Subject: Radio-controlled box truck for our training layouts

Hello,

We build table-top road layouts and supply them to makers of logistics training stands, who fit them into their own courses. We need a 3D-printed, three-axle radio-controlled box truck to run on them. It should look like a long-distance cab-over truck and have working head and tail lamps and rear doors that open. We expect to take 150 a year.

Our gates and bays leave 350 mm of length, 125 mm of width and 170 mm of height. Empty, the truck should weigh no more than 700 g. It carries 200 g, in a carton of 130 x 65 x 65 mm that goes in through the rear doors. The roads have 10° ramps up to half a metre long, and cable strips 5 mm high whose edges are no steeper. It must turn round between walls 1 m apart and do 0.3 m/s laden on the level. It runs indoors at 10 to 35 °C on dusty laminate, and students pick it up by its sides.

Our handset talks to a 5 V controller module of 17 x 20 mm, with two rows of eight pins at 2 mm pitch, 14 mm apart. Our battery pack measures 53 x 29 x 14.8 mm and gives 7.4 V and 800 mAh through a two-pin plug of 2.5 mm pitch. It is charged outside the truck, so it must come out without tools. We want 1.5 hours from a charge at an average of 3 W. One switch must cut all power, and a short circuit must not burn the wiring.

Parts and material should stay within €90 a truck, and all tooling within €1,500. The maker is a small filament-printing shop. Its beds are 220 mm square, it can't print soft, rubbery material, and it assembles by hand.

Kind regards

**Design reasoning**

## What 10° ramps ask of a laden truck

I budget 600 g empty, but walls this thin print solid: with plain 1.6 mm panels the truck would come to 780 g. Panels of 0.8 mm bring the estimate to 693 g. Until a truck is weighed, I keep 780 g for the drive, to be on the safe side. With 200 g aboard that is 980 g, or 9.6 N.

- **Ramp:** 9.6 × sin 10° = 1.7 N, plus an estimated 0.7 N of rolling resistance, makes 2.4 N of push.
- **Grip:** if the driven axles carry half the weight, 2.4 / 4.8 asks for a friction coefficient of at least 0.5. Hard printed tyres are a poor bet on dusty laminate.
- **Ramp foot:** as axle 2 reaches it, the front axle, 150 mm ahead, stands 150 × sin 10° = 26 mm higher.
- **Energy:** 7.4 V × 0.8 Ah = 5.9 Wh; 1.5 h at 3 W takes 4.5 Wh.

## Keeping both rear axles on the road

| Question | Option | Outcome |
|---|---|---|
| Rear axles | Fixed to the frame | Axle 2 hangs 26 × 48 / 198 = 6.3 mm in the air at the ramp foot |
| | Each sprung | Needs that travel at four wheels, with more pieces to fit by hand |
| | **Both in one rocking bogie** | Rocks 26 / 172, or 8.6°, within stops at 10° |
| Drive | One motor, one axle | 1.45 N, short of 2.4 N |
| | Wheels straight on 400 rpm gearmotors | 2 × 0.017 / 0.02 = 1.7 N, also short |
| | **A motor and a 12:22 gear pair per axle** | 2.9 N |
| Frame | One piece | 286 mm long; spans about 238 mm even laid diagonally, and the bed is 220 mm |
| | **Two halves** | Dovetails and two screws |

## Two motors between two axles

A bought N20 gearmotor drives each axle. At the current limit of 0.24 A it gives 0.017 N m. The gears turn this into 0.017 × 22/12 × 0.93 = 0.029 N m, which is 1.45 N at a 20 mm wheel radius. Steadily the two axles push 1.28 N, enough for the estimated 0.7 N on the level; the ramp is a short-time load. Free speed is 400 × 12/22 = 218 rpm, or 0.46 m/s.

The gears are module 1 at 17 mm centres. With axles 48 mm apart, the motors sit 14 mm apart and their 12 mm bodies clear each other by 2 mm. Twelve teeth would be undercut, so the pinion's profile is shifted out by 0.3 and the gear's in by 0.3.

Case and cover split on the axle plane, so axles, gears and motors are laid in and closed with four screws. The 10 mm nylon journals run greased in plain 10.3 mm bores. Ball bearings would cost four bought parts for a mean wheel load of at most 2.4 N, even if the bogie carried the whole truck. There is no differential, so the tyres scrub in turns.

## Turning within a metre

A 9 g servo hangs behind the front axle. Its 14 mm horn moves a link, a tie rod and two knuckles with 17.5 mm arms. The arms lean inward, so the inner wheel turns about 30° and the outer about 27°. Measured to the bogie's middle, the radius is about 330 mm. The mirror, 55 mm out and some 213 mm ahead, sweeps √(385² + 213²) = 440 mm, a circle of 0.88 m.

Turning the wheels at a standstill, with half the weight on them, takes at most 0.8 × 4.8 N × 11.9 mm = 0.046 N m at the kingpins. That is about 0.04 N m at the servo, which gives 0.05 steadily and 0.15 at stall.

Each knuckle turns on a 3 mm steel pin held at both ends. Each front wheel turns on a 4 mm shoulder screw, seated on a steel washer because the shoulder would sink into nylon. The screw is set with thread lock, as the wheel turns on it.

## A carton through the rear doors

The doors open to 106° and leave 77 mm between them. The load passes over a block 16.4 mm high that holds the door catches, under 75.6 mm of free height. On the floor, 148 mm is clear lengthwise and 72 mm between the front screw bosses. Magnets hold the doors against flat screw heads.

## What each piece is made of

At 150 trucks a year the tooling limit rules out moulds for the body. The tyre is the exception: it has to be soft, the shop can't print it, and one small mould makes all 900 a year.

| Pieces | Material and process | What that asks of the shape |
|---|---|---|
| Cab, roof, deflector, skirts, hub caps | Green PLA, filament | Flat rims for the bed |
| Grille, window frame, mirrors, interior, seats, mudguards, rims | Black PLA, filament | Own pieces, for their colour; front rims reamed |
| Box, its roof, door frame, doors | White PLA, filament | Roof slides on rails |
| Frames, drive case and cover, hatch, tray, beam, tail bar, lamp covers | PETG, filament | Frames printed deck down, all else rising from it |
| Rear axles, pinions, tie rod, drag link | PETG, filament, solid | Layers along the load; steering eyes reamed |
| Axle gears, bushes, knuckles | PA12, nylon powder, from an outside printer | Journals upright; knuckles reamed |
| Tyres | TPU, moulded | Cells open to one side, no undercut |
| Three circuit boards | FR4, etched and soldered | Screwed to posts |

With 1.6 mm panels the truck would be 80 g too heavy. The box's floor, sides, front and roof, the doors, the cab's back and most of the cab's roof are therefore 0.8 mm thick, or two printed lines. Thicker edges stay where pieces meet, and ribs stiffen the box's sides and roof. This saves about 70 cm³ of PLA: 70 × 1.24 = 87 g.

PLA softens from about 55 °C, so it suits a room at 35 °C. Printed distances scatter by up to 0.4 mm, so the pegs across the body have a round hole on the left and a slot 0.8 mm longer on the right.

Motors, servo, battery, controller, lamps, plugs, screws, pins, spacers and magnets are bought.

## Power, and leads that cross a rocking joint

The battery lead goes to a board with a 2 A resettable fuse and the slide switch, then to the receiver board. A bridge there drives the motors and limits their current. Fuse and bridge are specified, but not in the model yet. The supply, motor and tail lamp leads lie in an open channel, 15 mm wide and 5 mm deep, in the rear frame's deck; the box covers it. Motor leads leave the bogie near its pivot, where they move little. The headlamp leads have a 150 mm loop, so they are plugged in with the cab beside the chassis.

The pack lies crosswise behind a hatch that hooks in at one end and snaps at the other. The switch is reached through an opening in the hatch.

## Order of assembly and service

1. Join the frames, fill and close the bogie, and hang it.
2. Fit the servo, knuckles with front wheels, beam and tie rod.
3. Fit the switch board, tail bar and leads, then the tray and its boards.
4. Build the cab and box aside; screw them on.
5. Add skirts, mudguards, rear wheels, battery and hatch.

The cab's front screws are reached through the grille's slots. Four screws open the drive from below, and a hook lifts the hub caps.

## Check against the brief

| Target | Verdict |
|---|---|
| 350 x 125 x 170 mm | Met: 317.9 x 110 x 151.5 mm over grille, mirrors and deflector |
| 700 g empty | To be tested: 780 − 87 = 693 g by estimate, only 7 g under the limit; the budget was 600 g. A truck must be weighed before release. The 0.8 mm panels that save the 87 g are less stiff in the hand |
| 200 g in a 130 x 65 x 65 mm carton | Space met; load to be tested |
| 10° ramps | To be tested: push is 2.9 N against 2.4 N, but grip and resistance are estimates. At the ramp's foot the rear mudguards clear the road by only 24 − 13 cos 8.6° − 60 sin 8.6° = 2 mm, less what the tyres sag |
| 5 mm strips | To be tested: the drive cover is 6.5 mm up, so the tyres may sag by little more than 1 mm |
| Turn within 1 m | 0.88 m by geometry; slip of the front wheels on dusty laminate to be tested |
| 0.3 m/s laden | To be tested; 0.46 m/s free |
| 1.5 h at 3 W | To be tested: 4.5 of 5.9 Wh is 76% of a charge, which the pack must yield before the drives stop at 6.6 V, also at 10 °C and when aged; average draw to be tested |
| Controller and pack fit; pack out without tools | Controller met: two rows of eight sockets at 2 mm, 14 mm apart. The pack's bay is 56 x 31 x 15.2 mm; its 0.4 mm of headroom equals the printed scatter, so try the fit and shorten the ribs above if it binds. Hatch and plug open by hand |
| Cab-over look, lamps and opening doors | Met: cab above the front axle, with bunk and deflector; four lamps, two doors |
| One switch; no burnt wiring | Switch met; short circuit open, and to be tested. A shorted lamp lead can draw the converter's 2 A through 1 A plugs, yet only some 5 × 2 / 7.4 = 1.4 A through the 2 A fuse: the lamp port needs its own fuse that trips by 1 A. The lead ahead of the fuse relies on the pack's own protection |
| Dust, 10 to 35 °C | To be tested; the drive is covered but not sealed |
| Lifted by the sides | To be tested, as the 0.8 mm panels give more in the hand; webs pass the grip from skirts to rails |
| €90 and €1,500 | Not costed. Plain bearings, no differential and a single mould serve them, but parts and mould must be priced before release |
| 220 mm bed | Met with the split frame: the longest piece, the box, is 191 mm |

Still open: nothing yields between wheel and servo, so a hard knock on one front wheel can strip its plastic gears. The drag link must get a spring that gives first.

A weak spot I accept: nothing measures the motors' speed, so the truck slows down on ramps; the brief sets a speed only for the level.

design.py (build123d, millimetres) builds the pieces and their assembly, and ends with product, the parts list, where each made piece names the folder of its shop programs. Its other words: bodies: what moves as one, the first standing still; joins: how the copies of a body hold; joints: a tree, each at 0 in the pose drawn; stops: copies that meet at the end of a range; loops: pins that close a linkage; couples: gears, screws, belts and cables; rolls: how it runs on the floor; cables: drawn only; order: each copy with the way it comes from, and how far; show: about six seconds of the product at work; along: threaded on before the wire is fixed; carries: the load of its use; yearly: how many are made in a year; spec: the ratings, loads, sizes and flows of such a product; turn: leaves its place by turning; drives: what moves each axis; tools: tool points with their payload. Part 1 of 3:

FILE: design.py
"""CyberFreight: a printed three-axle radio-controlled box truck.

The nose is at y = 0, the truck's left is +x, the floor is z = 0. Frames and body panels share this
datum; wheels, gears, steering parts, boards and bought parts stand on origins of their own.
"""
import math

from build123d import *


SIDES = (1, -1)
UP, DOWN, FORE, AFT, LEFT, RIGHT = (0, 0, 1), (0, 0, -1), (0, -1, 0), (0, 1, 0), (1, 0, 0), (-1, 0, 0)
ADD, CUT, KEEP = Mode.ADD, Mode.SUBTRACT, Mode.INTERSECT
FOOT = (Align.CENTER, Align.CENTER, Align.MIN)

# Printed fits and M2 thread-forming screws
PUSH, RUN, TIGHT, LEAD = 0.2, 0.3, 0.08, 0.4
RIB_D, RIB_H = 1.2, 0.4  # crush ribs take up the printer's scatter in a press fit
PILOT, CLEAR, HEAD_ROOM, BOSS, PEG = 1.6, 2.4, 4.5, 5.6, 3
PILOT_DEPTH, SCREW_HEAD = 7, 1.7
FLOAT, WIDE_CLEAR = 0.8, 2.6  # extra room where pegs stand far apart, and the holes for their screws (ISO 273 coarse)
WALL, THIN, PANEL = 1.6, 1.2, 0.8  # large panels are two printed lines thick, to save weight
REAMED, DOWEL, SPIGOT = 0.05, (3, 6), 1  # play in a reamed bore; ISO 2338 pin; depth of a locating seat

# Main lines
HALF, SKIRT_HALF = 45.5, 47.5
BOTTOM, DECK, SILL, SEAM, ROOF_TOP = 15.5, 48.5, 75.5, 113.5, 138.5
AXLE_Z, FRONT_AXLE, WHEELBASE, TANDEM = 20, 53, 150, 48
REAR_AXLES = (FRONT_AXLE + WHEELBASE, FRONT_AXLE + WHEELBASE + TANDEM)
BOGIE = sum(REAR_AXLES) / 2

# Cab
CORNER, SIDE_WALL, FRONT_WALL, DOOR_SUNK = 9, 2, 2.8, 0.5
STEP_Y, CAB_BACK, FAIRING_END = 84, 104, 119
ARCH, ARCH_Z, FLAP_Z = 25, 22, 13
ARCH_LIP = [(29.5, -0.1), (28.1, 1.2), (26.4, 2)]  # radius, and how far it stands out
DOOR_BACK, BELT_FRONT, BELT_TOP = 56, 5, 85
DOOR_FIELD = [(-1, 48.7), (5, 48.7), (9, 50), (55, 59.4), (DOOR_BACK - 0.3, BELT_TOP), (-1, BELT_TOP)]
DOOR_CREASE = [(-1, 67.2), (6, 67.6), (22, 68.7), (44, 71)]
QUARTER_LIGHT = [(DOOR_BACK, BELT_TOP), (65, 86.6), (75, 104), (72.3, SEAM), (DOOR_BACK, SEAM)]
HANDLE, HANDLE_DEPTH = [(51.2, 66.7), (45.8, 66.7), (42, 59.2), (51.2, 60.6)], 2.5
DOOR_GAP = (54.8, 55.5, 60, 76.5)
LOCKER = (63, 79.5, 62.5, 78.5)
POCKET_Y, POCKET_Z, POCKET_H, POCKET_DEPTH = (9.3, 19), (19.7, 29.6), 6, 3
FOG_LAMP = (37, 42.5, 18.3, 20.8)
LAMP_X, LAMP_Z, FUNNEL_MOUTH, FUNNEL_DEPTH = 38, 32.5, (33.7, 50, 7.8), 8
LAMP_BOARD, LAMP_CHIP, LAMP_POCKET, LAMP_SEAT, LAMP_COVER = (6, 1), (3.5, 1.4), 6.5, 10.5, 3.5  # WS2812 lamp
CAB_FOOT, ROOF_SCREWS = (39, 99.4), [(30, 99.4), (39.2, 64)]
SILL_PEG, ROOF_PEG, CAB_PEG = (30, 5.8), (39.5, 13), (43, 100.4)

# Grille
GRILLE_FLOOR, GRILLE_T, GRILLE_BOTTOM, GRILLE_SHOULDER, GRILLE_TOP = 1.4, 1.6, 18, 61.7, 75
GRILLE_HALF, GRILLE_TAPER, GRILLE_SIDE = 29.8, 0.105, 4.6
NAME_NECK, NAME_HALF = 23.8, 35.2
SLOTS, SLOT_Z, SLOT_H, SLOT_PITCH = 4, 25, 6, 10
GRILLE_HOLE_X, GRILLE_HOLE_Z = 16, (SLOT_Z, SLOT_Z + (SLOTS - 1) * SLOT_PITCH)
GRILLE_SEAT, NOSE = 8, 10  # screw seats and the frame's front
GRILLE_STUDS, STUD_D, STUD_END = [(22, 68), (28.3, 30)], 4.5, 6.2  # screwed from inside; the recess locates the grille, and its studs stand free

# Window frame, mirrors and interior
DASH_TOP, DASH_BACK, VISOR_Z = 78.7, 34, 109
PILLAR_X, PILLAR_Y = (41, 44.6), (9.7, 16.5)
MIRROR_PLAN = [(46.6, 11.5), (50.3, 11.5), (55, 14), (55, 19.5), (46.6, 18)]
MIRROR_Z, MIRROR_SPLIT = (80, 105), (95.5, 97.3)
TENON, TENON_Z = (3.4, 3.5), (MIRROR_Z[0], MIRROR_Z[1] - 1)  # width and height; undersides
PRONG_T, PRONG_SLIT, PRONG_ROOT, PRONG_BARB = 1, 0.7, 49.5, 0.55
BULKHEAD_Y, INTERIOR_HALF = 58, 41.5
HEADLAMP_WAY, HEADLAMP_WINDOW = 34.5, 7
SEAT_X, SEAT_Z, SEAT_T, PANEL_HALF, SEAT_SCREW = (20.5, 36), (66, 103), 3.2, 15, (24, 71)

# Roof and deflector
BROW, ROOF_FRONT, WING_TOP, WING_R = 22, 0.4, 105, 11.5
ROOF_LAMPS = [[(6.3, 0), (15.3, 0), (15.9, 3.6), (9.1, 3.6), (6.3, 0.8)], [(26.8, 0), (36, 0), (36, 3.6), (29.5, 3.6), (26.8, 0.8)]]
ROOF_LAMP_Z, ROOF_LAMP_DEPTH = 120, 1
DEFLECTOR_HALF, DEFLECTOR_BACK, DEFLECTOR_CREST, DEFLECTOR_R, DEFLECTOR_EDGE = 34, 101, (100, 151.5), 178, 8
DEFLECTOR_GAP, DEFLECTOR_NOSE, DEFLECTOR_FEET = 0.5, 44, [(-DEFLECTOR_HALF, -30), (-1, 1), (30, DEFLECTOR_HALF)]
DEFLECTOR_RIM, DEFLECTOR_SCREW, DEFLECTOR_PEG = 1, (18, 96), (18, 91)

# Box
BOX_FRONT, BOX_END, BOX_SEAM, BOX_TOP, BOX_CORNER = 121, 310, 142.3, 145.5, 1.5
BOX_RIBS = range(BOX_FRONT + 46, BOX_END - 20, 48)
POST_FRONT, POST_MARKS, BOX_RAIL, BOX_LINE = 305, (62, 107, 134), 1.4, 141
BOX_SCREWS, BOX_DOWELS = [(39, 132), (25, 277)], [(39, 142), (-11, 274)]
DOOR_Y, DOOR_SILL, DOOR_HEAD, HINGE_X, HINGE_R, STILE = BOX_END + SCREW_HEAD, 52.7, 141.3, 41, 2.5, 1.8  # doors
HINGE_Y, HINGE_SEATS = DOOR_Y + HINGE_R, [(DOWN, DECK - PUSH), (UP, BOX_TOP + PUSH)]
POST_GAP, POST_BACK = HALF - WALL - HINGE_X, 3.5  # the corner of the frame that stops a door
TAIL = HINGE_Y + POST_BACK
MAGNET, MAGNET_SKIN, CATCH, STRIKE = (8, 3), 0.9, (6.5, 60.5), (4, 12, 8)  # the strike is a flat screw head: shank, length, head
DOOR_SWING = 180 - math.degrees(math.atan2(POST_BACK, POST_GAP) + math.asin(STILE / math.hypot(POST_GAP, POST_BACK)))

# Skirts and mudguards
GUARD = [(174, BOTTOM), (174, 34), (186, DECK - PUSH), (274, DECK - PUSH), (287, 31), (287, 11)]
GUARD_T, GUARD_R, SKIRT_NOTCHES, FLAP_T = 2, 6, (95, FAIRING_END), 2.4
GUARD_FLANGE_Z, GUARD_SCREW_Z, GUARD_SCREW_Y, GUARD_CONE, GUARD_CONE_Y = 37.5, 42.5, (BOGIE - 37.5, BOGIE + 37.5), 5, (BOGIE - 22, BOGIE + 22)
SKIRT_SCREW_X, SKIRT_SCREW_Y, SKIRT_LUG_Z, LUG_T = 39, (108, 160), 39.5, 2.5
SKIRT_RIB, SKIRT_PROP_Y, SKIRT_PROP_T = (41.5, 17, 19.4), (90, 127, 168), 2.4

# Wheels
TYRE_R, TYRE_W, SHOULDER, RIM_R = 20, 13, 1.6, 13.5
TYRE_WALL, TYRE_CELLS, CELL_W, CELL_WEB, TYRE_STRETCH, BEAD, BEAD_Z = 2.2, 10, 3.2, 1, 0.3, 0.8, 4
FRONT_RIM_X, REAR_RIM_X = 32.5, 34.5
DISH = [(12.4, TYRE_W), (12.2, 11.5), (11, 10.7), (10.8, 9.2), (9.6, 8.4), (9.4, 7)]
CAP_D, CAP_H, CAP_DOME = 14, 5, 0.7
CAP_RING, CAP_RING_H, HUB_L, HEX_DEPTH = (7.8, 11), 2.2, 6.3, 4.7
STUB, STUB_L, STUB_THREAD, STUB_HEAD, FRONT_HUB_L = 4, 10, (3, 0.5, 7), (7, 3), 8  # shoulder screw 4 x 10, M3
STUB_NUT = (5.5, 2.4)  # ISO 4032, M3
STUB_WASHER = (3.2, 7, 0.5)  # ISO 7089, M3: a steel seat for the screw's shoulder

# Frames
UNDER = DECK - 2
FRAME_SPLIT, FRAME_END, FRONT_RAIL, REAR_RAIL, FRONT_RAIL_Z, BAY_Z = 121, 296, 20, 32, 29, 14.5
WHEEL_WELL = [(28.5, 18), (28.5, 34), (18, UNDER - 2), (18, UNDER)]  # from the front axle, and above the floor
RAIL_RELIEF = [(4, FRONT_RAIL_Z), (10, 35), (17, 35), (23, FRONT_RAIL_Z)]  # likewise: room for the inner tyre with its knuckle on the stop
JOINT_SCREW, JOINT_Z, DOVETAIL, DOVETAIL_Z = (38.5, 30), 26.5, (14, 4, 3.5), 28.5
CHANNEL_HALF, CHANNEL_Z, TAIL_CHANNEL = 7.5, 43.5, (283, 288)  # the leads are laid in from above, and the box covers them
BATTERY, BATTERY_BAY, BAY_END = (53, 29, 14.8), (56, 31), 183.7  # bay for two 14500 cells
BATTERY_Y = BAY_END - BATTERY_BAY[1] / 2
HATCH_Z, HATCH_T, BARB, BARB_HALF, TONGUE_X = 16.3, 2, 1, 5, (16, 24)
LATCH_T, LATCH_HALF, LATCH_SLIT, LATCH_TAB_Z, SWITCH_SLOT = 2.2, 26, 1.3, 11.5, (26, 20)
TAIL_BAR, TAIL_LAMP, TAIL_SCREW, TAIL_PEG = (42, 7, 34), (36.5, 40.5), (12, 41), 26

# Final drive
MODULE, PINION_TEETH, GEAR_TEETH, SHIFT, BACKLASH = 1, 12, 22, 0.3, 0.3  # the pinion's profile is shifted out, the gear's in
CENTRES, RATIO = MODULE * (PINION_TEETH + GEAR_TEETH) / 2, GEAR_TEETH / PINION_TEETH
HEX, JOURNAL, THRUST_D, GEAR_X, GEAR_W, BEARING_X = 6, 10, 13, 15.5, 5.7, 22
MOTOR_X, PINION_X, PINION_W = 11, 13.5, 7.7
MOTORS = [(1, REAR_AXLES[0] + CENTRES), (-1, REAR_AXLES[1] - CENTRES)]  # the way each points, and its y
CASE_X, CASE_Y, CASE_Z, CASE_CORNER = 28.5, 37.5, 13.5, 6  # half sizes of the bogie, which case and cover make
COVER_SCREW, COVER_SPIGOT, COVER_SPIGOT_D = (10, 33.5), 1.5, 4.8
COVER_SCREWS = [(s * COVER_SCREW[0], BOGIE + e * COVER_SCREW[1]) for s in (1, -1) for e in (-1, 1)]
ROCK, ROCK_Z, ROCK_STOP, BOGIE_RAIL_Z = 10, 24, 28, 31  # degrees each way; the pivot's height; from the pivot to each stop
ROCK_STOP_Z = ROCK_Z + (AXLE_Z + CASE_Z - ROCK_Z) / math.cos(math.radians(ROCK)) + ROCK_STOP * math.tan(math.radians(ROCK))
ROCK_SLEEVE, ROCK_SCREW, ROCK_PILOT = (3.2, 6, 4), (2.9, 9.5), 2.3  # the bogie rocks on two spacers that their screws clamp
MOTOR_W, MOTOR_H, GEARBOX_L, CAN_L, TERMINAL = 12, 10, 9, 15, (4, 3)  # N20 gearmotor
TERMINAL_ROOM = 3  # above and below the motor's axis
SHAFT_D, SHAFT_FLAT, SHAFT_L, SHAFT_PLAY = 3, 2.5, 10, 0.1  # N20 D shaft

# Steering
KINGPIN_X, TRAIL, KINGPIN, KINGPIN_SEAT, TOWER_D = 28, 4.5, (3, 24), 2.98, 6.4  # the pin is pressed into its reamed tower
KINGPIN_Y = FRONT_AXLE - TRAIL
KNUCKLE_H, KNUCKLE_R, ARM_L, ARM_IN, ARM_T = 12, 3.5, 17.5, 2.8, 5.6
STUB_SEAT = FRONT_RIM_X + FRONT_HUB_L + PUSH - STUB_L
WASHER_SEAT = STUB_SEAT - STUB_WASHER[2]
NUT_SEAT = STUB_SEAT - STUB_THREAD[2] + PUSH + STUB_NUT[1]
BEAM_T, POST_D, STOP_ANGLE, SERVO_SWING = 3.8, 6, 34, (-36, 31)
POST_X = KINGPIN_X - (ARM_IN + KNUCKLE_R + POST_D / 2) / math.cos(math.radians(STOP_ANGLE))
BEAM_TOP = AXLE_Z - KNUCKLE_H / 2 - RUN
KINGPIN_Z, TOWER_Z = BEAM_TOP - BEAM_T + THIN + 0.1, AXLE_Z + KNUCKLE_H / 2 + RUN
KINGPIN_DEPTH, DRILL_RUNOUT = KINGPIN_Z + KINGPIN[1] - TOWER_Z, 1.3  # the pin stops where the reamer did
SLEEVE, EYE_D, EYE_R, ROD_HALF = (4, 3), 4.1, 3.8, 3  # each reamed eye turns on a spacer that its screw clamps
ROD_T, ROD_TOP, ROD_Y = SLEEVE[1] - RUN - PUSH, AXLE_Z - ARM_T / 2 - RUN, KINGPIN_Y + ARM_L
WASHER = (2.2, 5, 0.3)  # ISO 7089, M2
HORN_R, HORN_T, LINK_L, LINK_T, LINK_Y = 14, 1.5, 20, 5, ROD_Y + 7.5
SERVO_CASE, SERVO_EARS, SERVO_HOLES, SERVO_EAR_T = (22.8, 12.2), 32.3, 27.8, 2.5  # 9 g micro servo
SERVO_UP, SERVO_DOWN, SERVO_OFFSET, SERVO_COLLAR, SPLINE = 6.8, 15.9, 5.3, (11.6, 4), (4.8, 3)
ROD_EYES = [(KINGPIN_X - ARM_IN, 0), (ARM_IN - KINGPIN_X, 0), (SERVO_OFFSET - LINK_L, LINK_Y - ROD_Y)]
HORN_TOP = SERVO_UP + SERVO_COLLAR[1] + SPLINE[1] + 1.3
SERVO_Y, SERVO_Z = LINK_Y + HORN_R, ROD_TOP + HORN_TOP - HORN_T

# Boards and their sockets, each about the board's middle
BOARD_T, BOARD_HOLE, BOARD_Z, TRAY_T, TRAY_SCREWS = 1.6, 2.2, DECK + 7, 2.4, [(30, 81), (-23, 81)]
TRAY_DOWELS = [(s * 29.5, 66) for s in SIDES]
RECEIVER, RECEIVER_AT, RECEIVER_HOLES = (30, 29), (-23, 78), [(-12, -11.5), (12, 11.5)]
SUPPLY_PORT, SERVO_PORTS = (8.4, -10.8), (-3, -10)
MOTOR_PORTS, LAMP_PORTS = [(11.6, -2.4), (-11.6, -2.4)], [(11.6, 4.6), (-11.6, 4.6)]
CORE, CORE_Y, CORE_ROWS, CORE_PINS, CORE_PITCH, CORE_SOCKET_H = (17, 20), 4.5, 14, 8, 2, 4.3
HUB, HUB_AT, HUB_HOLES = (18, 29), (30, 78), [(5.5, -11), (-5.5, 11)]
HUB_INPUT, HUB_PORTS = (-4.2, -10.5), [(-4.2, -3.5), (4.2, -3.5), (-4.2, 3.5), (4.2, 3.5)]  # four pins in and three to each lamp, so that the leads can't be swapped
XH_PITCH, XH_H, XH_PLUG_TOP, SH_PITCH, SH_H, SH_PLUG_TOP, PIN_PITCH = 2.5, 7, 9.8, 1, 4.3, 6.3, 2.54  # JST XH and SH
SWITCH_BOARD, SWITCH_BOARD_Y, SWITCH_BOARD_Z, SWITCH_HOLES = (54, 20), 138, 34.5 - BOARD_T, [(-23.5, 0), (23.5, 0)]
BATTERY_PORT, SWITCH_AT = (-12.5, 1), (13, -1)  # a fingertip has 15 on each side of the battery's plug
SUPPLY_PADS, SUPPLY_PAD_HOLE = [(2.1, -7), (-2.1, -7)], 0.85  # the receiver's lead is soldered in: plus, minus
SWITCH, SWITCH_LEVER, SWITCH_TRAVEL, SWITCH_PITCH = (12.7, 6.9, 8), (4, 3, 7), 4, 4.7
SWITCH_X, SWITCH_Y = SWITCH_AT[0], SWITCH_BOARD_Y - SWITCH_AT[1]
SWITCH_PINS = [(SWITCH_AT[0] + k * SWITCH_PITCH, SWITCH_AT[1]) for k in (0, 1, -1)]
BATTERY_PINS = [(BATTERY_PORT[0], BATTERY_PORT[1] + s * XH_PITCH / 2) for s in (-1, 1)]
SERVO_PINS = [(SERVO_PORTS[0] + (k - 1.5) * PIN_PITCH, SERVO_PORTS[1] + (r - 1) * PIN_PITCH) for k in range(4) for r in range(3)]
CORE_PIN_Y = [(k - (CORE_PINS - 1) / 2) * CORE_PITCH for k in range(CORE_PINS)]


# ---------------------------------------------------------------- features, used inside BuildPart

def facing(at, way):
    return Plane(origin=at, z_dir=way).location


def block(x0, x1, y0, y1, z0, z1, mode=ADD):
    with Locations(((x0 + x1) / 2, (y0 + y1) / 2, (z0 + z1) / 2)):
        Box(abs(x1 - x0), abs(y1 - y0), abs(z1 - z0), mode=mode)


def boss(at, way, d, length):
    with Locations(facing(at, way)):
        Cylinder(d / 2, length, align=FOOT)


def peg(at, way, d, length):
    """A pin with a lead-in at its tip."""
    boss(at, way, d, length - LEAD)
    with Locations(facing(Vector(at) + Vector(way) * (length - LEAD), way)):
        Cone(d / 2, d / 2 - LEAD, LEAD, align=FOOT)


def hole(at, way, d, depth, lead=0.0):
    with Locations(facing(at, way)):
        Cylinder(d / 2, depth, align=FOOT, mode=CUT)
        if lead:
            Cone(d / 2 + lead, d / 2, lead, align=FOOT, mode=CUT)


def oblong(d, longer):
    with BuildSketch() as sketch:
        SlotOverall(d + longer, d)
    return sketch.sketch


def slot(at, way, along, d, depth, lead=0.0, longer=FLOAT):
    """Seat for the second of two pegs: it is longer along the line between them, and only keeps the piece from turning."""
    face = Plane(origin=at, x_dir=along, z_dir=way)
    extrude(face * oblong(d, longer), depth, dir=way, mode=CUT)
    if lead:
        loft([face * oblong(d + 2 * lead, longer), face.offset(lead) * oblong(d, longer)], mode=CUT)


def peg_seat(at, way, depth):
    """Of a pair of pegs across the truck, the left one stands in a round hole and the right one in a slot."""
    if at[0] > 0:
        hole(at, way, PEG, depth, 0.3)
    else:
        slot(at, way, LEFT, PEG, depth, 0.3)


def pilot(at, way, depth=PILOT_DEPTH):
    hole(at, way, PILOT, depth, 0.3)


def dowel_seat(x, y, way):
    """A boss with a blind hole for half of a dowel that stands in the deck's face."""
    depth = DOWEL[1] / 2 + PUSH
    boss((x, y, DECK), way, BOSS, depth + THIN)
    hole((x, y, DECK), way, DOWEL[0] + PUSH, depth, LEAD)


def bridged_roof(at, span, d=CLEAR):
    """Two steps above a counterbore that opens to the bed: the screw hole starts on bridges, without support."""
    x, y, z = at
    block(x - d / 2, x + d / 2, y - span / 2, y + span / 2, z, z + 0.2, CUT)
    block(x - d / 2, x + d / 2, y - d / 2, y + d / 2, z, z + 0.4, CUT)


def outline(points, radii=None):
    """A closed outline; radii rounds corners, by their index."""
    with BuildSketch() as sketch:
        Polygon(*points, align=None)
        for k, radius in (radii or {}).items():
            fillet(sketch.vertices().sort_by_distance((*points[k], 0))[0], radius)
    return sketch.sketch


def both_sides(points, radii=None):
    """The outline whose +x half is given."""
    last = 2 * len(points) - 1
    return outline(points + [(-x, y) for x, y in reversed(points)], {j: r for k, r in (radii or {}).items() for j in (k, last - k)})


def rectangle(u0, u1, v0, v1, radius=0):
    return outline([(u0, v0), (u1, v0), (u1, v1), (u0, v1)], dict.fromkeys(range(4), radius) if radius else None)


def along_x(sketch, x0, x1, mode=ADD):
    """Extrudes a side view, drawn in (y, z)."""
    return extrude(Plane.YZ.offset(x0) * sketch, x1 - x0, dir=(1, 0, 0), mode=mode)


def along_y(sketch, y0, y1, mode=ADD):
    """Extrudes a front view, drawn in (x, z)."""
    return extrude(Plane.XZ.offset(-y0) * sketch, y1 - y0, dir=AFT, mode=mode)


def along_z(sketch, z0, z1, mode=ADD):
    """Extrudes a plan, drawn in (x, y)."""
    return extrude(Plane.XY.offset(z0) * sketch, z1 - z0, dir=UP, mode=mode)


def turned(points, radii=None, mode=ADD):
    """Revolves a section, drawn in (r, z), about z."""
    revolve(Plane.XZ * outline(points, radii), Axis.Z, mode=mode)


def mirrored(left):
    with BuildPart() as right:
        add(mirror(left, Plane.YZ, mode=Mode.PRIVATE))
    return right.part


# ---------------------------------------------------------------- cab

def nose_plan(inset, back):
    return both_sides([(HALF - inset, inset), (HALF - inset, back)], {0: CORNER - inset})


def arch(radius, foot):
    with BuildSketch() as sketch:
        with Locations((FRONT_AXLE, ARCH_Z)):
            Circle(radius)
            Rectangle(2 * radius, ARCH_Z - foot, align=(Align.CENTER, Align.MAX))
        add(rectangle(0, 2 * FRONT_AXLE, foot - 2 * radius, foot), mode=CUT)
    return sketch.sketch


def grille_half(z):
    return GRILLE_HALF + GRILLE_TAPER * (z - GRILLE_BOTTOM)


def cab_skin(depth, view):
    """The outer layer of the cab's nose and sides, as far as it lies within a side view."""
    with BuildPart() as skin:
        along_x(view, -SKIRT_HALF, SKIRT_HALF)
        along_z(nose_plan(depth, CAB_BACK), 0, SEAM, CUT)
    return skin.part


def lamp_pocket(at, way):
    """Seat of a lamp board at `at`, open along `way` for its cover, with a window for the chip."""
    with Locations(facing(at, way)):
        Box(LAMP_POCKET, LAMP_POCKET, LAMP_BOARD[1] + LAMP_COVER, align=FOOT, mode=CUT)
        Box(LAMP_CHIP[0] + 0.5, LAMP_CHIP[0] + 0.5, 2 * (LAMP_SEAT - FUNNEL_DEPTH), mode=CUT)


def make_cab():
    inner, fairing = HALF - SIDE_WALL, SKIRT_HALF - SIDE_WALL
    lamp_back = LAMP_SEAT + LAMP_BOARD[1] + LAMP_COVER
    with BuildPart() as cab:
        # walls, stepping out into the side fairings
        along_z(both_sides([(HALF, 0), (HALF, STEP_Y), (SKIRT_HALF, STEP_Y + 2), (SKIRT_HALF, FAIRING_END)], {0: CORNER}), BOTTOM, SEAM)
        along_z(both_sides([(inner, FRONT_WALL), (inner, STEP_Y + 1), (fairing, STEP_Y + 3), (fairing, CAB_BACK - WALL)], {0: CORNER - SIDE_WALL}), BOTTOM, SEAM, CUT)
        block(-fairing, fairing, CAB_BACK, FAIRING_END, BOTTOM, SEAM, CUT)
        # a thin panel in the back, under a sloping edge
        along_x(outline([(CAB_BACK - WALL, DECK + 4), (CAB_BACK - PANEL, DECK + 4), (CAB_BACK - PANEL, SEAM - 6), (CAB_BACK - WALL, SEAM - 6 + WALL - PANEL)]), -40, 40, CUT)
        block(-SKIRT_HALF, SKIRT_HALF, STEP_Y - PUSH, FAIRING_END, BOTTOM, DECK, CUT)
        # the window opening above the belt line
        along_x(outline([(-1, SILL), (BELT_FRONT, SILL), (DOOR_BACK, BELT_TOP), (DOOR_BACK, SEAM), (-1, SEAM)]), -HALF, HALF, CUT)
        # sunk doors and front, their crease and rear line
        add(cab_skin(DOOR_SUNK, outline(DOOR_FIELD)), mode=CUT)
        add(cab_skin(DOOR_SUNK + 0.25, outline(DOOR_CREASE + [(y, z + 0.5) for y, z in reversed(DOOR_CREASE)])), mode=CUT)
        add(cab_skin(0.25, rectangle(54.5, 55, DECK, DOOR_FIELD[3][1] + 1)), mode=CUT)
        add(cab_skin(2 * DOOR_SUNK, rectangle(*DOOR_GAP)), mode=CUT)
        for s in SIDES:
            # wheel arch with its lip
            loft([Plane.YZ.offset(s * (HALF + proud)) * arch(radius, BOTTOM) for radius, proud in ARCH_LIP])
            along_x(arch(ARCH, 0), s * (inner - 1), s * SKIRT_HALF, CUT)
            # quarter light, door handle and locker lid
            along_x(outline([(DOOR_BACK, BELT_TOP - 3), (67, BELT_TOP - 2), (77, 103), (77, SEAM), (DOOR_BACK, SEAM)]), s * (inner - WALL), s * inner)
            along_x(outline(QUARTER_LIGHT), s * inner, s * HALF, CUT)
            block(s * (inner - 1.7), s * inner, 40, 53, 57.5, 68.5)
            along_x(outline(HANDLE), s * (HALF - HANDLE_DEPTH), s * HALF, CUT)
            y0, y1, z0, z1 = LOCKER
            loft([Plane.YZ.offset(s * (HALF - sunk)) * rectangle(y0, y1, z0, z1 - sunk, 0.8) for sunk in (0, DOOR_SUNK)], mode=CUT)
            # bumper corner: headlamp funnel, side pockets that open inward at their rear, and fog lamp recess
            along_z(outline([(s * 33, 2), (s * 39, 2), (s * (inner + 0.5), 7.5), (s * (inner + 0.5), lamp_back), (s * 33, lamp_back)]), BOTTOM, LAMP_Z + 5.5)
            x0, x1, high = FUNNEL_MOUTH
            loft([Plane.XZ.offset(1) * rectangle(*sorted((s * x0, s * x1)), LAMP_Z - high / 2, LAMP_Z + high / 2),
                  Plane.XZ.offset(-FUNNEL_DEPTH) * rectangle(s * LAMP_X - 2, s * LAMP_X + 2, LAMP_Z - 2, LAMP_Z + 2)], mode=CUT)
            lamp_pocket((s * LAMP_X, LAMP_SEAT, LAMP_Z), AFT)
            for z in POCKET_Z:
                block(s * (HALF - POCKET_DEPTH), s * HALF, *POCKET_Y, z, z + POCKET_H, CUT)
            x0, x1, z0, z1 = FOG_LAMP
            block(s * x0, s * x1, 0, 2, z0, z1, CUT)
            # feet on the deck and pegs under the dash
            block(s * (CAB_FOOT[0] - 3), s * fairing, CAB_FOOT[1] - 3, CAB_BACK, DECK, DECK + 8.5)
            peg((s * CAB_PEG[0], CAB_PEG[1], DECK), DOWN, PEG - RUN, DECK - UNDER)
            pilot((s * CAB_FOOT[0], CAB_FOOT[1], DECK), UP)
            x, y = s * SILL_PEG[0], SILL_PEG[1]
            along_x(outline([(FRONT_WALL, SILL), (y + 2.5, SILL), (y + 2.5, SILL - 1), (FRONT_WALL, SILL - 7)]), x - 3, x + 3)
            peg((x, y, SILL), UP, PEG - RUN, 2)
            for x, y in ROOF_SCREWS:  # lugs under the roof
                block(s * (x - 4), s * (x + 4.5), y - 3.4, y + 4, SEAM - LUG_T, SEAM)
                hole((s * x, y, SEAM), DOWN, CLEAR, LUG_T)
        # the grille's recess, the four screw wells in it and the sockets for its studs
        along_y(both_sides([(GRILLE_HALF + PUSH, GRILLE_BOTTOM - PUSH), (grille_half(SILL) + PUSH, SILL)], {0: 4.2}), 0, GRILLE_FLOOR, CUT)
        for s in SIDES:
            for z in GRILLE_HOLE_Z:
                boss((s * GRILLE_HOLE_X, FRONT_WALL, z), AFT, HEAD_ROOM + 3, NOSE - FRONT_WALL)
                hole((s * GRILLE_HOLE_X, GRILLE_FLOOR, z), AFT, HEAD_ROOM, GRILLE_SEAT - GRILLE_FLOOR, LEAD)
                hole((s * GRILLE_HOLE_X, 0, z), AFT, CLEAR, NOSE)
            for x, z in GRILLE_STUDS:
                boss((s * x, FRONT_WALL, z), AFT, STUD_D + 3.5, STUD_END + WALL - FRONT_WALL)
                hole((s * x, GRILLE_FLOOR, z), AFT, STUD_D + FLOAT, STUD_END - GRILLE_FLOOR)
                hole((s * x, STUD_END, z), AFT, WIDE_CLEAR, WALL)
            x, z = GRILLE_STUDS[0]
            hole((s * x, CAB_BACK, z), FORE, 7, WALL)  # the driver's way to the upper screws
    return cab.part


def make_grille():
    face = GRILLE_FLOOR - GRILLE_T
    with BuildPart() as grille:
        along_y(both_sides([(GRILLE_HALF, GRILLE_BOTTOM), (grille_half(GRILLE_SHOULDER), GRILLE_SHOULDER), (NAME_NECK, GRILLE_SHOULDER), (NAME_HALF, GRILLE_TOP)],
                           {0: 4, 2: 1.2, 3: 2}), face, GRILLE_FLOOR)
        for k in range(SLOTS):
            low, high = (SLOT_Z + k * SLOT_PITCH + e * SLOT_H / 2 for e in (-1, 1))
            along_y(both_sides([(grille_half(low) - GRILLE_SIDE, low), (grille_half(high) - GRILLE_SIDE, high)], {0: 0.6, 1: 0.6}), face, GRILLE_FLOOR, CUT)
        for s in SIDES:
            for x, z in GRILLE_STUDS:
                peg((s * x, GRILLE_FLOOR, z), AFT, STUD_D, STUD_END - GRILLE_FLOOR)
                pilot((s * x, STUD_END, z), FORE, 5.2)
    return grille.part


def make_window_frame():
    back, lining, mortise = DOOR_BACK - PUSH, HALF - SIDE_WALL - PUSH, MIRROR_PLAN[0][1] - PUSH / 2
    with BuildPart() as frame:
        # dash top, rounded toward the bonnet line
        along_z(nose_plan(HALF - PILLAR_X[1], DASH_BACK), SILL, DASH_TOP)
        fillet([e for e in frame.edges().group_by(Axis.Z)[-1] if e.center().Y < DASH_BACK - 1], 1)
        # visor strip
        along_z(nose_plan(ROOF_FRONT + 0.2, back), VISOR_Z, SEAM)
        along_z(both_sides([(36, 4), (36, PILLAR_Y[1]), (PILLAR_X[0], PILLAR_Y[1] + 5), (PILLAR_X[0], back)], {0: 3}), VISOR_Z, SEAM, CUT)
        for s in SIDES:
            along_z(rectangle(*sorted(s * x for x in PILLAR_X), *PILLAR_Y, 0.8), SILL, VISOR_Z)
            # door lining and the side window's rear post
            along_x(outline([(PILLAR_Y[1] - 1, SILL), (back, SILL), (back, BELT_TOP - 1.5), (PILLAR_Y[1] - 1, SILL + 1)]), s * (lining - WALL), s * lining)
            along_x(outline([(back - WALL, SILL), (back, SILL), (back, VISOR_Z), (back - 10, VISOR_Z), (back - WALL, VISOR_Z - 5)]), s * (lining - WALL), s * PILLAR_X[1])
            along_x(outline([(BELT_FRONT - 1, SILL), (DOOR_BACK, SILL), (DOOR_BACK, BELT_TOP + PUSH)]), s * lining, s * HALF, CUT)
            block(s * lining, s * HALF, PILLAR_Y[1], DASH_BACK, SILL, DASH_TOP, CUT)
            block(s * 38, s * HALF, BELT_FRONT - 1, PILLAR_Y[0], SILL, SILL + 1.1, CUT)
            for z in TENON_Z:
                block(s * PILLAR_X[0], s * HALF, mortise, mortise + TENON[0] + PUSH, z, z + TENON[1] + PUSH, CUT)
            peg_seat((s * SILL_PEG[0], SILL_PEG[1], SILL), UP, 2.2)
            peg((s * ROOF_PEG[0], ROOF_PEG[1], SEAM), UP, PEG - RUN, 4)
    return frame.part


def make_left_mirror():
    (low, high), (inner, front), outer = MIRROR_Z, MIRROR_PLAN[0], MIRROR_PLAN[2][0]
    root, top, catch = PILLAR_X[1], VISOR_Z - PUSH, PILLAR_X[0] - PUSH
    tip = catch - 1.3
    with BuildPart() as glass:
        along_z(outline(MIRROR_PLAN, {2: 1, 3: 1}), low, top)
        block(root, inner + 1, front, front + 4.5, low, low + 3.5)  # lower arm
        block(root, inner + 1, front, front + 4.5, high - 1, top)  # upper arm
        along_y(outline([(inner + 1, top), (outer + 1, high - 0.6), (outer + 1, top + 1), (inner + 1, top + 1)]), 0, DASH_BACK, CUT)
        # the gap between the wide-angle mirror and the main one
        block(outer - 3.5, outer, 0, DASH_BACK, *MIRROR_SPLIT, CUT)
        block(inner + 1, inner + 2.2, 0, front + 1.5, MIRROR_SPLIT[0], MIRROR_SPLIT[1] + 0.6, CUT)
        # tenons, each slit to leave a barbed prong that snaps behind the pillar
        for z in TENON_Z:
            along_y(outline([(root, z), (catch, z), (catch, z - PRONG_BARB), (catch - 0.3, z - PRONG_BARB), (tip, z + 0.1), (tip, z + PRONG_T), (PILLAR_X[0], z + PRONG_T),
                             (PILLAR_X[0], z + TENON[1] - LEAD), (PILLAR_X[0] + LEAD, z + TENON[1]), (root, z + TENON[1])]), front, front + TENON[0])
            for slit in (z + PRONG_T, z - PRONG_SLIT):
                block(root if slit < z else tip, PRONG_ROOT, 0, DASH_BACK, slit, slit + PRONG_SLIT, CUT)
    return glass.part


def make_right_mirror():
    return mirrored(make_left_mirror())


def make_interior():
    back = BULKHEAD_Y + THIN
    with BuildPart() as interior:
        # floor, with a tongue that takes the upper grille screws
        along_z(both_sides([(20, NOSE), (20, 24), (INTERIOR_HALF, 24), (INTERIOR_HALF, back)]), DECK, DECK + THIN)
        along_z(rectangle(-12, 12, NOSE + 6, BULKHEAD_Y - 8, 3), DECK, DECK + THIN, CUT)
        block(-INTERIOR_HALF, INTERIOR_HALF, BULKHEAD_Y, back, DECK, SEAM - PUSH)
        for s in SIDES:
            along_x(outline([(40, DECK), (back, DECK), (back, SEAM - PUSH), (DOOR_BACK, SEAM - PUSH), (DOOR_BACK, SILL - 4)]), s * (INTERIOR_HALF - THIN), s * INTERIOR_HALF)
            x, z = s * GRILLE_HOLE_X, GRILLE_HOLE_Z[1]
            block(x - 3, x + 3, NOSE, NOSE + 8, DECK, z + 3)
            pilot((x, NOSE, z), AFT)
            hole((s * SEAT_SCREW[0], BULKHEAD_Y, SEAT_SCREW[1]), AFT, CLEAR, THIN)
            # the headlamp's flat lead is laid edgewise through a slit in the floor into its window
            x = s * HEADLAMP_WAY
            block(x - HEADLAMP_WINDOW / 2, x + HEADLAMP_WINDOW / 2, BULKHEAD_Y, back, DECK + THIN, DECK + 8, CUT)
            block(x - THIN / 2, x + THIN / 2, NOSE, back, DECK, DECK + THIN, CUT)
    return interior.part


def make_seats():
    (inner, outer), (low, high) = SEAT_X, SEAT_Z
    web = BULKHEAD_Y - THIN
    with BuildPart() as seats:
        block(-outer, outer, web, BULKHEAD_Y, SEAT_SCREW[1] - 5, DASH_TOP + 5)
        along_y(rectangle(-PANEL_HALF, PANEL_HALF, DASH_TOP + 2, high, 0.8), BULKHEAD_Y - 2, BULKHEAD_Y)  # bunk panel
        for s in SIDES:
            along_y(outline([(s * inner, low), (s * outer, low), (s * outer, high - 22), (s * (outer - 1.5), high - 6), (s * (outer - 4), high), (s * inner, high)], {4: 1.5, 5: 1.5}),
                    BULKHEAD_Y - SEAT_T, BULKHEAD_Y)
            boss((s * SEAT_SCREW[0], BULKHEAD_Y, SEAT_SCREW[1]), FORE, BOSS, PILOT_DEPTH)  # screwed from behind
            pilot((s * SEAT_SCREW[0], BULKHEAD_Y, SEAT_SCREW[1]), FORE, 5.8)
    return seats.part


def roof_body(inset, back):
    """The roof as a lump, or the room in it: a brow rounded all round that steps out to the fairings."""
    def section(half, radius):
        return both_sides([(half - inset, SEAM), (half - inset, ROOF_TOP - inset)], {1: radius - inset})
    step = STEP_Y + inset / 2
    with BuildPart() as lump:
        along_x(outline([(ROOF_FRONT + inset, SEAM), (step, SEAM), (step, ROOF_TOP - inset), (ROOF_FRONT + inset, ROOF_TOP - inset)], {3: BROW - inset}), inset - HALF, HALF - inset)
        fillet([e for e in lump.edges() if abs(e.center().X) > HALF - inset - 0.01 and e.center().Z > SEAM + 0.01 and e.center().Y < step - 0.01], CORNER - inset)
        loft([Plane.XZ.offset(-step) * section(HALF, CORNER), Plane.XZ.offset(-step - 2) * section(SKIRT_HALF, WING_R)])
        along_y(section(SKIRT_HALF, WING_R), step + 2, back)
    return lump.part


def make_roof():
    fairing = SKIRT_HALF - SIDE_WALL
    with BuildPart() as recesses:
        for s in SIDES:
            for lamp in ROOF_LAMPS:
                along_y(outline([(s * x, ROOF_LAMP_Z + z) for x, z in lamp], dict.fromkeys(range(5), 0.4)), 0, CORNER)
        add(roof_body(ROOF_LAMP_DEPTH, CAB_BACK), mode=CUT)
    with BuildPart() as roof:
        add(roof_body(0, FAIRING_END))
        add(roof_body(PANEL, CAB_BACK - WALL), mode=CUT)
        along_y(both_sides([(fairing, SEAM), (fairing, ROOF_TOP - WALL)], {1: WING_R - SIDE_WALL}), CAB_BACK, FAIRING_END, CUT)
        along_x(outline([(FAIRING_END, SEAM), (FAIRING_END + 1, SEAM), (FAIRING_END + 1, ROOF_TOP + 1), (WING_TOP, ROOF_TOP + 1), (WING_TOP, ROOF_TOP), (WING_TOP + 3, ROOF_TOP - 8)]),
                -SKIRT_HALF, SKIRT_HALF, CUT)
        # four lamp recesses, on a thicker band
        along_x(outline([(ROOF_FRONT + y, ROOF_LAMP_Z + z) for y, z in ((0.5, -3.5), (3, -1), (3.8, 6), (2.7, 6), (1.3, 3))]), -36.8, 36.8)
        add(recesses.part, mode=CUT)
        for s in SIDES:
            # a hole and a slot for the window frame's pegs, and bosses for the cab's screws
            x, y = ROOF_PEG
            block(s * (x - 3 - FLOAT / 2), s * (HALF - PANEL / 2), y - 3, y + 3, SEAM, SEAM + 6)
            peg_seat((s * x, y, SEAM), UP, 4.6)
            for x, y in ROOF_SCREWS:
                block(s * (x - 3), s * (x + 5.9), y - 3, y + 3.6, SEAM, SEAM + 8.5)
                pilot((s * x, y, SEAM), UP)
            # full thickness under the deflector's screws and pegs
            block(s * (DEFLECTOR_SCREW[0] - 5), s * (DEFLECTOR_SCREW[0] + 5), DEFLECTOR_PEG[1] - 3, CAB_BACK - 1, ROOF_TOP - WALL, ROOF_TOP - PANEL / 2)
            hole((s * DEFLECTOR_SCREW[0], DEFLECTOR_SCREW[1], ROOF_TOP), DOWN, CLEAR, WALL)
            peg((s * DEFLECTOR_PEG[0], DEFLECTOR_PEG[1], ROOF_TOP), UP, PEG - RUN, 3)
    return roof.part


def deflector_body(inset, rim):
    (crest, top), radius = DEFLECTOR_CREST, DEFLECTOR_R
    with BuildPart() as lump:
        with Locations(facing((inset - DEFLECTOR_HALF, crest, top - radius), (1, 0, 0))):
            Cylinder(radius - inset, 2 * (DEFLECTOR_HALF - inset), align=FOOT)
        fillet(lump.edges().filter_by(GeomType.CIRCLE), DEFLECTOR_EDGE - inset)
        block(-HALF, HALF, 0, DEFLECTOR_BACK - inset, ROOF_TOP + rim, top + 1, KEEP)
        if rim:
            extrude(lump.faces().sort_by(Axis.Z)[0], rim)
    return lump.part


def make_deflector():
    with BuildSketch() as gap:  # it stands on three small feet at its nose
        add(rectangle(-HALF, HALF, 0, CAB_BACK))
        for x0, x1 in DEFLECTOR_FEET:
            add(rectangle(x0, x1, 0, DEFLECTOR_NOSE), mode=CUT)
    with BuildPart() as deflector:
        add(deflector_body(0, DEFLECTOR_RIM))
        add(deflector_body(THIN, 0), mode=CUT)
        along_z(gap.sketch, ROOF_TOP, ROOF_TOP + DEFLECTOR_GAP, CUT)
        for s in SIDES:  # bosses for the roof's screws and pegs
            x, y = s * DEFLECTOR_SCREW[0], DEFLECTOR_SCREW[1]
            block(x - 3 - FLOAT / 2, x + 3 + FLOAT / 2, DEFLECTOR_PEG[1] - 3, DEFLECTOR_BACK - 0.5, ROOF_TOP, DEFLECTOR_CREST[1] - 0.8)
            pilot((x, y, ROOF_TOP), UP)
            peg_seat((s * DEFLECTOR_PEG[0], DEFLECTOR_PEG[1], ROOF_TOP), UP, 3.5)
    return deflector.part


# ---------------------------------------------------------------- skirts and mudguards

def make_left_skirt():
    inner, top = SKIRT_HALF - WALL, DECK - PUSH
    with BuildPart() as skirt:
        along_z(outline([(HALF, STEP_Y), (SKIRT_HALF, STEP_Y + 2), (SKIRT_HALF, BOGIE), (inner, BOGIE), (inner, STEP_Y + 3.4), (HALF - 1.4, STEP_Y + 1.6), (HALF - 1.4, STEP_Y)]), BOTTOM, top)
        along_x(outline([(0, BOTTOM), *((y - PUSH, z) for y, z in GUARD[:3]), (0, top)], {1: 0.5, 2: GUARD_R, 3: 1}), 0, SKIRT_HALF, KEEP)
        for y in SKIRT_NOTCHES:
            along_x(outline([(y - 2, BOTTOM), (y + 2, BOTTOM), (y + 1, BOTTOM + 1), (y - 1, BOTTOM + 1)]), inner, SKIRT_HALF, CUT)
        block(SKIRT_HALF - 0.2, SKIRT_HALF, FAIRING_END - 0.25, FAIRING_END + 0.25, BOTTOM, top, CUT)  # seam below the fairing's end
        # the front wheel's mud flap carries on the arch's lip; it hangs here so that the cab's rim lies flat on the bed
        flap, flap_top, arm = FRONT_AXLE + ARCH, BOTTOM - PUSH, HALF - SIDE_WALL - RUN
        block(arm, SKIRT_HALF, flap, flap + FLAP_T, FLAP_Z, flap_top)
        along_x(outline([(flap, FLAP_Z), (flap + FLAP_T, FLAP_Z), (STEP_Y + 1, BOTTOM), (SKIRT_PROP_Y[0], BOTTOM), (SKIRT_PROP_Y[0], SKIRT_RIB[2]),
                         (STEP_Y, SKIRT_RIB[2]), (STEP_Y, BOTTOM + 2.2), (flap, flap_top)]), arm - 3, arm)
        along_z(outline([(arm, STEP_Y), (HALF, STEP_Y), (inner, STEP_Y + 2), (inner, SKIRT_PROP_Y[0]), (arm, SKIRT_PROP_Y[0])]), BOTTOM, SKIRT_RIB[2])
        for y in SKIRT_SCREW_Y:  # lugs with gussets, each with a seat for the frame's boss
            block(SKIRT_SCREW_X - 4.2, inner, y - 4.2, y + 4.2, SKIRT_LUG_Z - LUG_T, SKIRT_LUG_Z + SPIGOT)
            along_y(outline([(inner, SKIRT_LUG_Z - 12), (inner, SKIRT_LUG_Z - LUG_T), (SKIRT_SCREW_X + 3, SKIRT_LUG_Z - LUG_T)]), y - 4.2, y + 4.2)
            hole((SKIRT_SCREW_X, y, SKIRT_LUG_Z + SPIGOT), DOWN, BOSS + PUSH, SPIGOT, 0.3)
            hole((SKIRT_SCREW_X, y, SKIRT_LUG_Z), DOWN, CLEAR, LUG_T)
        # a rib along the foot, and webs that pass a hand's grip on to the frame's rails
        x, low, high = SKIRT_RIB
        block(x, inner, SKIRT_PROP_Y[0], SKIRT_PROP_Y[-1], low, high)
        for y in SKIRT_PROP_Y:
            rail, z = (FRONT_RAIL + RUN, FRONT_RAIL_Z) if y < FRAME_SPLIT else (REAR_RAIL + RUN, low)
            along_y(outline([(inner, low), (x, low), (rail, z), (rail, z + 5), (inner, SKIRT_LUG_Z - LUG_T)]), y, y + SKIRT_PROP_T)
    return skirt.part


def make_right_skirt():
    return mirrored(make_left_skirt())


def make_left_mudguard():
    (front, _), (back, foot) = GUARD[0], GUARD[-1]
    with BuildSketch() as room:
        add(outline([(front, 0), *GUARD[1:-1], (back, 0)]))
        offset(amount=-GUARD_T, kind=Kind.INTERSECTION)
    flange = GUARD_FLANGE_Z
    lower = outline([(front + GUARD_T, 0), (front + GUARD_T, BOTTOM + 2), (front + 11, flange), (back - 14, flange), (back - GUARD_T, foot + 2), (back - GUARD_T, 0)])
    with BuildPart() as guard:
        along_x(outline([*GUARD, (BOGIE, foot), (BOGIE, BOTTOM)], {1: GUARD_R}), REAR_RAIL, SKIRT_HALF)
        along_x(room.sketch, REAR_RAIL + THIN, SKIRT_HALF, CUT)
        along_x(lower, REAR_RAIL, SKIRT_HALF, CUT)  # leaves a flange on the rail and a rib on each flap
        for y in GUARD_SCREW_Y:
            hole((REAR_RAIL, y, GUARD_SCREW_Z), LEFT, CLEAR, THIN)
        for y in GUARD_CONE_Y:  # seats for the rail's locating cones
            hole((REAR_RAIL, y, GUARD_SCREW_Z), LEFT, GUARD_CONE + PUSH - 2 * SPIGOT, THIN, SPIGOT)
    return guard.part


def make_right_mudguard():
    return mirrored(make_left_mudguard())

# ---------------------------------------------------------------- box

def box_plan(inset):
    return both_sides([(HALF - inset, BOX_FRONT + inset), (HALF - inset, BOX_END)], {0: max(BOX_CORNER - inset, 0.5)})


def make_box():
    inner, floor = HALF - WALL, DECK + PANEL
    low, high = floor + 3, BOX_SEAM - 6  # of the thin panels
    rail = inner - BOX_RAIL
    with BuildPart() as box:
        along_z(box_plan(0), DECK, BOX_SEAM)
        # the room, under a rail that the roof slides along
        along_y(both_sides([(inner, floor), (inner, BOX_SEAM - 3), (rail, BOX_SEAM - 3 + BOX_RAIL), (rail, BOX_SEAM)]), BOX_FRONT + WALL, BOX_END, CUT)
        # thin panels in the sides and the front, under sloping edges
        along_y(both_sides([(HALF - PANEL, low), (HALF - PANEL, high), (inner, high + WALL - PANEL)]), BOX_FRONT + 5, POST_FRONT - 3, CUT)
        along_x(outline([(BOX_FRONT + WALL, low), (BOX_FRONT + PANEL, low), (BOX_FRONT + PANEL, high), (BOX_FRONT + WALL, high + WALL - PANEL)]), -40, 40, CUT)
        for s in SIDES:
            for x, y in BOX_SCREWS:
                boss((s * x, y, DECK), UP, BOSS, 8.2)
                pilot((s * x, y, DECK), UP)
            for y in BOX_RIBS:  # wall ribs
                block(s * rail, s * (HALF - PANEL), y, y + THIN, floor, BOX_SEAM - 1)
                along_y(outline([(s * inner, BOX_SEAM - 9), (s * inner, BOX_SEAM - 3), (s * rail, BOX_SEAM - 3 + BOX_RAIL), (s * rail, BOX_SEAM - 9)]), y, y + THIN, CUT)
            for z in POST_MARKS:  # barbs for the door frame
                along_z(outline([(s * HALF, POST_FRONT + 2), (s * (HALF + 0.6), POST_FRONT + 2), (s * (HALF + 0.6), POST_FRONT + 2.8), (s * HALF, POST_FRONT + 4.2)]), z - 0.8, z + 0.8)
            # lead-in for the roof
            along_z(outline([(s * rail, BOX_END - 4), (s * (rail + 1), BOX_END), (s * rail, BOX_END)]), BOX_SEAM - 3, BOX_SEAM, CUT)
        block(-HALF, HALF, BOX_FRONT, BOX_FRONT + 0.3, BOX_LINE - 0.3, BOX_LINE + 0.3, CUT)  # the line under the roof's seam
        for x, y in BOX_DOWELS:
            dowel_seat(x, y, UP)
        # block for the flat screw heads that the door magnets pull on
        (x, z), (shank, length, head), sill = CATCH, STRIKE, DOOR_SILL + RUN
        front, top = DOOR_Y - length - 2, z + head / 2 + THIN
        along_x(outline([(front, floor), (BOX_END, floor), (BOX_END, sill), (DOOR_Y, sill + DOOR_Y - BOX_END), (DOOR_Y, top), (front, top)]), -x - head / 2 - THIN, x + head / 2 + THIN)
        for s in SIDES:
            hole((s * x, DOOR_Y, z), FORE, 0.8 * shank, length + 1)
            hole((s * x, DOOR_Y, z), FORE, shank, (head - shank) / 2, (head - shank) / 2)
    return box.part


def make_box_roof():
    lip, under = HALF - WALL - BOX_RAIL - RUN, BOX_TOP - PANEL
    with BuildPart() as roof:
        along_z(box_plan(0), BOX_SEAM, BOX_TOP)
        chamfer([e for e in roof.edges() if e.center().Y < BOX_END - 1 and abs(e.center().Z - (BOX_SEAM + BOX_TOP) / 2) > 1], 0.5)
        # dovetail lips
        along_y(both_sides([(lip, BOX_SEAM), (lip, BOX_SEAM - 1.7), (lip + 1.2, BOX_SEAM - 2.9), (lip + 1.2, BOX_SEAM - 3.7)]), BOX_FRONT + WALL + PUSH, BOX_END)
        block(THIN - lip, lip - THIN, BOX_FRONT + WALL + PUSH, BOX_END, 0, BOX_SEAM, CUT)
        block(THIN - lip, lip - THIN, BOX_FRONT + WALL + THIN, BOX_END, 0, under, CUT)
        for y in BOX_RIBS:  # ribs under the thin panel
            block(THIN - lip, lip - THIN, y, y + THIN, BOX_SEAM, under)
        for s in SIDES:  # their lead-ins
            nose = BOX_FRONT + WALL + PUSH
            along_z(outline([(s * (lip - 0.3), nose), (s * (lip + 1.2), nose + 5), (s * (lip + 1.2), nose)]), BOX_SEAM - 3.7, BOX_SEAM, CUT)
    return roof.part


def make_door_frame():
    proud, inner = SKIRT_HALF - HALF, HALF - WALL
    with BuildPart() as frame:
        along_y(rectangle(-SKIRT_HALF, SKIRT_HALF, DECK - proud, BOX_TOP + proud, 1.5), POST_FRONT, TAIL)
        chamfer(frame.edges().group_by(Axis.Y)[-1], LEAD)
        block(-HALF - 0.1, HALF + 0.1, POST_FRONT, BOX_END, DECK - 0.1, BOX_TOP + 0.1, CUT)  # sleeve over the box's end
        chamfer(frame.faces().sort_by(Axis.Y)[0].inner_wires()[0].edges(), LEAD)
        block(-inner, inner, BOX_END, TAIL, DOOR_SILL, DOOR_HEAD, CUT)
        for s in SIDES:
            for z in POST_MARKS:
                block(s * HALF, s * SKIRT_HALF, POST_FRONT + 1.9, POST_FRONT + 4.4, z - 1, z + 1, CUT)
            for way, z in HINGE_SEATS:  # sunk screws, whose tips are the hinge pins
                hole((s * HINGE_X, HINGE_Y, z), way, HEAD_ROOM, proud)
                pilot((s * HINGE_X, HINGE_Y, z), -Vector(way))
    return frame.part


def make_left_door():
    low, high, face = DOOR_SILL + RUN, DOOR_HEAD - RUN, DOOR_Y + WALL
    with BuildPart() as door:
        block(RUN, HINGE_X, DOOR_Y, face + 1, low, high)
        block(3, HINGE_X - 5, DOOR_Y + PANEL, face + 1, low + 3, high - 3, CUT)  # sunk panel
        block(HINGE_X - 5, HINGE_X, DOOR_Y, HINGE_Y + STILE, low, high)
        boss((HINGE_X, HINGE_Y, low), UP, 2 * HINGE_R, high - low)
        block(11, 13, DOOR_Y, face + 2.2, low, high)  # lock bar
        block(11, 22, DOOR_Y, face + 3.8, low + 24, low + 26.4)  # handle
        # the magnet slides in from the meeting edge, between two skins; the inner one takes its pull
        (x, z), r, near, far = CATCH, (MAGNET[0] + PUSH) / 2, DOOR_Y + MAGNET_SKIN, DOOR_Y + MAGNET_SKIN + MAGNET[1] + PUSH
        block(RUN, x + r + WALL, DOOR_Y, far + MAGNET_SKIN, low, z + r + WALL)
        hole((x, near, z), AFT, 2 * r, far - near)
        block(0, x, near, far, z - r, z + r, CUT)
        for z, way in ((low, UP), (high, DOWN)):
            hole((HINGE_X, HINGE_Y, z), way, 2 + RUN, 6.2, 0.3)
    return door.part


def make_right_door():
    return mirrored(make_left_door())


# ---------------------------------------------------------------- wheels, about z from their inner face

def make_tyre():
    bore, bead, crown = RIM_R - TYRE_STRETCH, RIM_R - TYRE_STRETCH - BEAD, TYRE_R - TYRE_WALL
    with BuildSketch() as cells:  # open to the inner face, they let the tread give
        Circle(crown)
        Circle(crown - CELL_W, mode=CUT)
        with PolarLocations(crown, TYRE_CELLS):
            Rectangle(4 * CELL_W, CELL_WEB, mode=CUT)
        fillet(cells.vertices(), 0.6)
    with BuildPart() as tyre:  # moulded instead of printed
        turned([(bore, 0), (TYRE_R, 0), (TYRE_R, TYRE_W), (bore, TYRE_W), (bore, TYRE_W - BEAD_Z), (bead, TYRE_W - BEAD_Z - BEAD), (bead, BEAD_Z + BEAD), (bore, BEAD_Z)],
               {0: 0.5, 1: SHOULDER, 2: SHOULDER, 3: 0.5})
        extrude(cells.sketch, TYRE_W - TYRE_WALL, dir=UP, taper=1, mode=CUT)
    return tyre.part


def rim_blank(hub):
    floor, groove, (ring_in, ring_out) = DISH[-1][1], RIM_R - BEAD, (d / 2 for d in CAP_RING)
    ribs, top = ring_out + (TIGHT - RIB_D) / 2, floor + CAP_RING_H
    ring_out -= RIB_H
    turned([(0, 0), (5, 0), (5, 2), (8.4, 5.4), (12, 1.8), (12, 0), (RIM_R - LEAD, 0), (RIM_R, LEAD), (RIM_R, BEAD_Z), (groove, BEAD_Z + BEAD),
            (groove, TYRE_W - BEAD_Z - BEAD), (RIM_R, TYRE_W - BEAD_Z), (RIM_R, TYRE_W - LEAD), (RIM_R - 0.3, TYRE_W), *DISH,
            (ring_out, floor), (ring_out, top), (ring_in, top), (ring_in, hub), (0, hub)])
    for place in PolarLocations(ribs, 12).local_locations:  # crush ribs for the cap
        peg((place.position.X, place.position.Y, floor), UP, RIB_D, CAP_RING_H)


def make_front_rim():
    with BuildPart() as rim:
        rim_blank(FRONT_HUB_L)
        hole((0, 0, 0), UP, STUB + REAMED, FRONT_HUB_L, 0.3)
    return rim.part


def hexagon(across):
    return RegularPolygon(across / 2, 6, major_radius=False)


def hex_bore(depth):
    """Seat for the axle's 6 mm hexagon, with a lead-in at z = 0."""
    with BuildSketch() as seat:
        hexagon(HEX + PUSH)
    along_z(seat.sketch, 0, depth, CUT)
    Cone(3.7, 3, 0.7, align=FOOT, mode=CUT)


def make_rear_rim():
    with BuildPart() as rim:
        rim_blank(HUB_L)
        hex_bore(HEX_DEPTH)
        bridged_roof((0, 0, HEX_DEPTH), HEX)
        hole((0, 0, 0), UP, CLEAR, HUB_L)
    return rim.part


def make_hub_cap():
    r, bore, ceiling = CAP_D / 2, CAP_RING[1] / 2, FRONT_HUB_L + PUSH + STUB_HEAD[1] + RUN - DISH[-1][1]
    with BuildPart() as cap:
        with BuildSketch(Plane.XZ):
            with BuildLine():
                Polyline((0, CAP_H + CAP_DOME), (0, ceiling), (CAP_RING[0] / 2, ceiling), (bore, CAP_RING_H + 0.8), (bore, 0.3), (bore + 0.3, 0), (r, 0), (r, CAP_H))
                TangentArc((0, CAP_H + CAP_DOME), (r, CAP_H), tangent=(1, 0))
            make_face()
        revolve(axis=Axis.Z)
        block(0, r, -1.5, 1.5, 0, 0.8, CUT)  # a hook lifts it here
    return cap.part


# ---------------------------------------------------------------- frames; printed deck down

def cross_wall(half, y0, y1, z):
    block(-half, half, y0, y1, z, UNDER)


def lead_channel(y0, y1):
    along_y(both_sides([(CHANNEL_HALF - 2, CHANNEL_Z), (CHANNEL_HALF, CHANNEL_Z + 2), (CHANNEL_HALF, DECK)]), y0, y1, CUT)


def deck_window(x0, x1, y0, y1):
    along_z(rectangle(*sorted((x0, x1)), y0, y1, 2), UNDER, DECK, CUT)


def hanging_boss(x, y, z, depth=PILOT_DEPTH):
    """A boss under the deck that ends at z and takes a screw from below."""
    peg((x, y, UNDER), DOWN, BOSS, UNDER - z)
    pilot((x, y, z), UP, depth)


def dovetail(s, play):
    x, neck, depth = DOVETAIL
    half = neck / 2 + play
    return outline([(s * x - half, FRAME_SPLIT), (s * x - half - depth / 3, FRAME_SPLIT - depth - play), (s * x + half + depth / 3, FRAME_SPLIT - depth - play), (s * x + half, FRAME_SPLIT)])
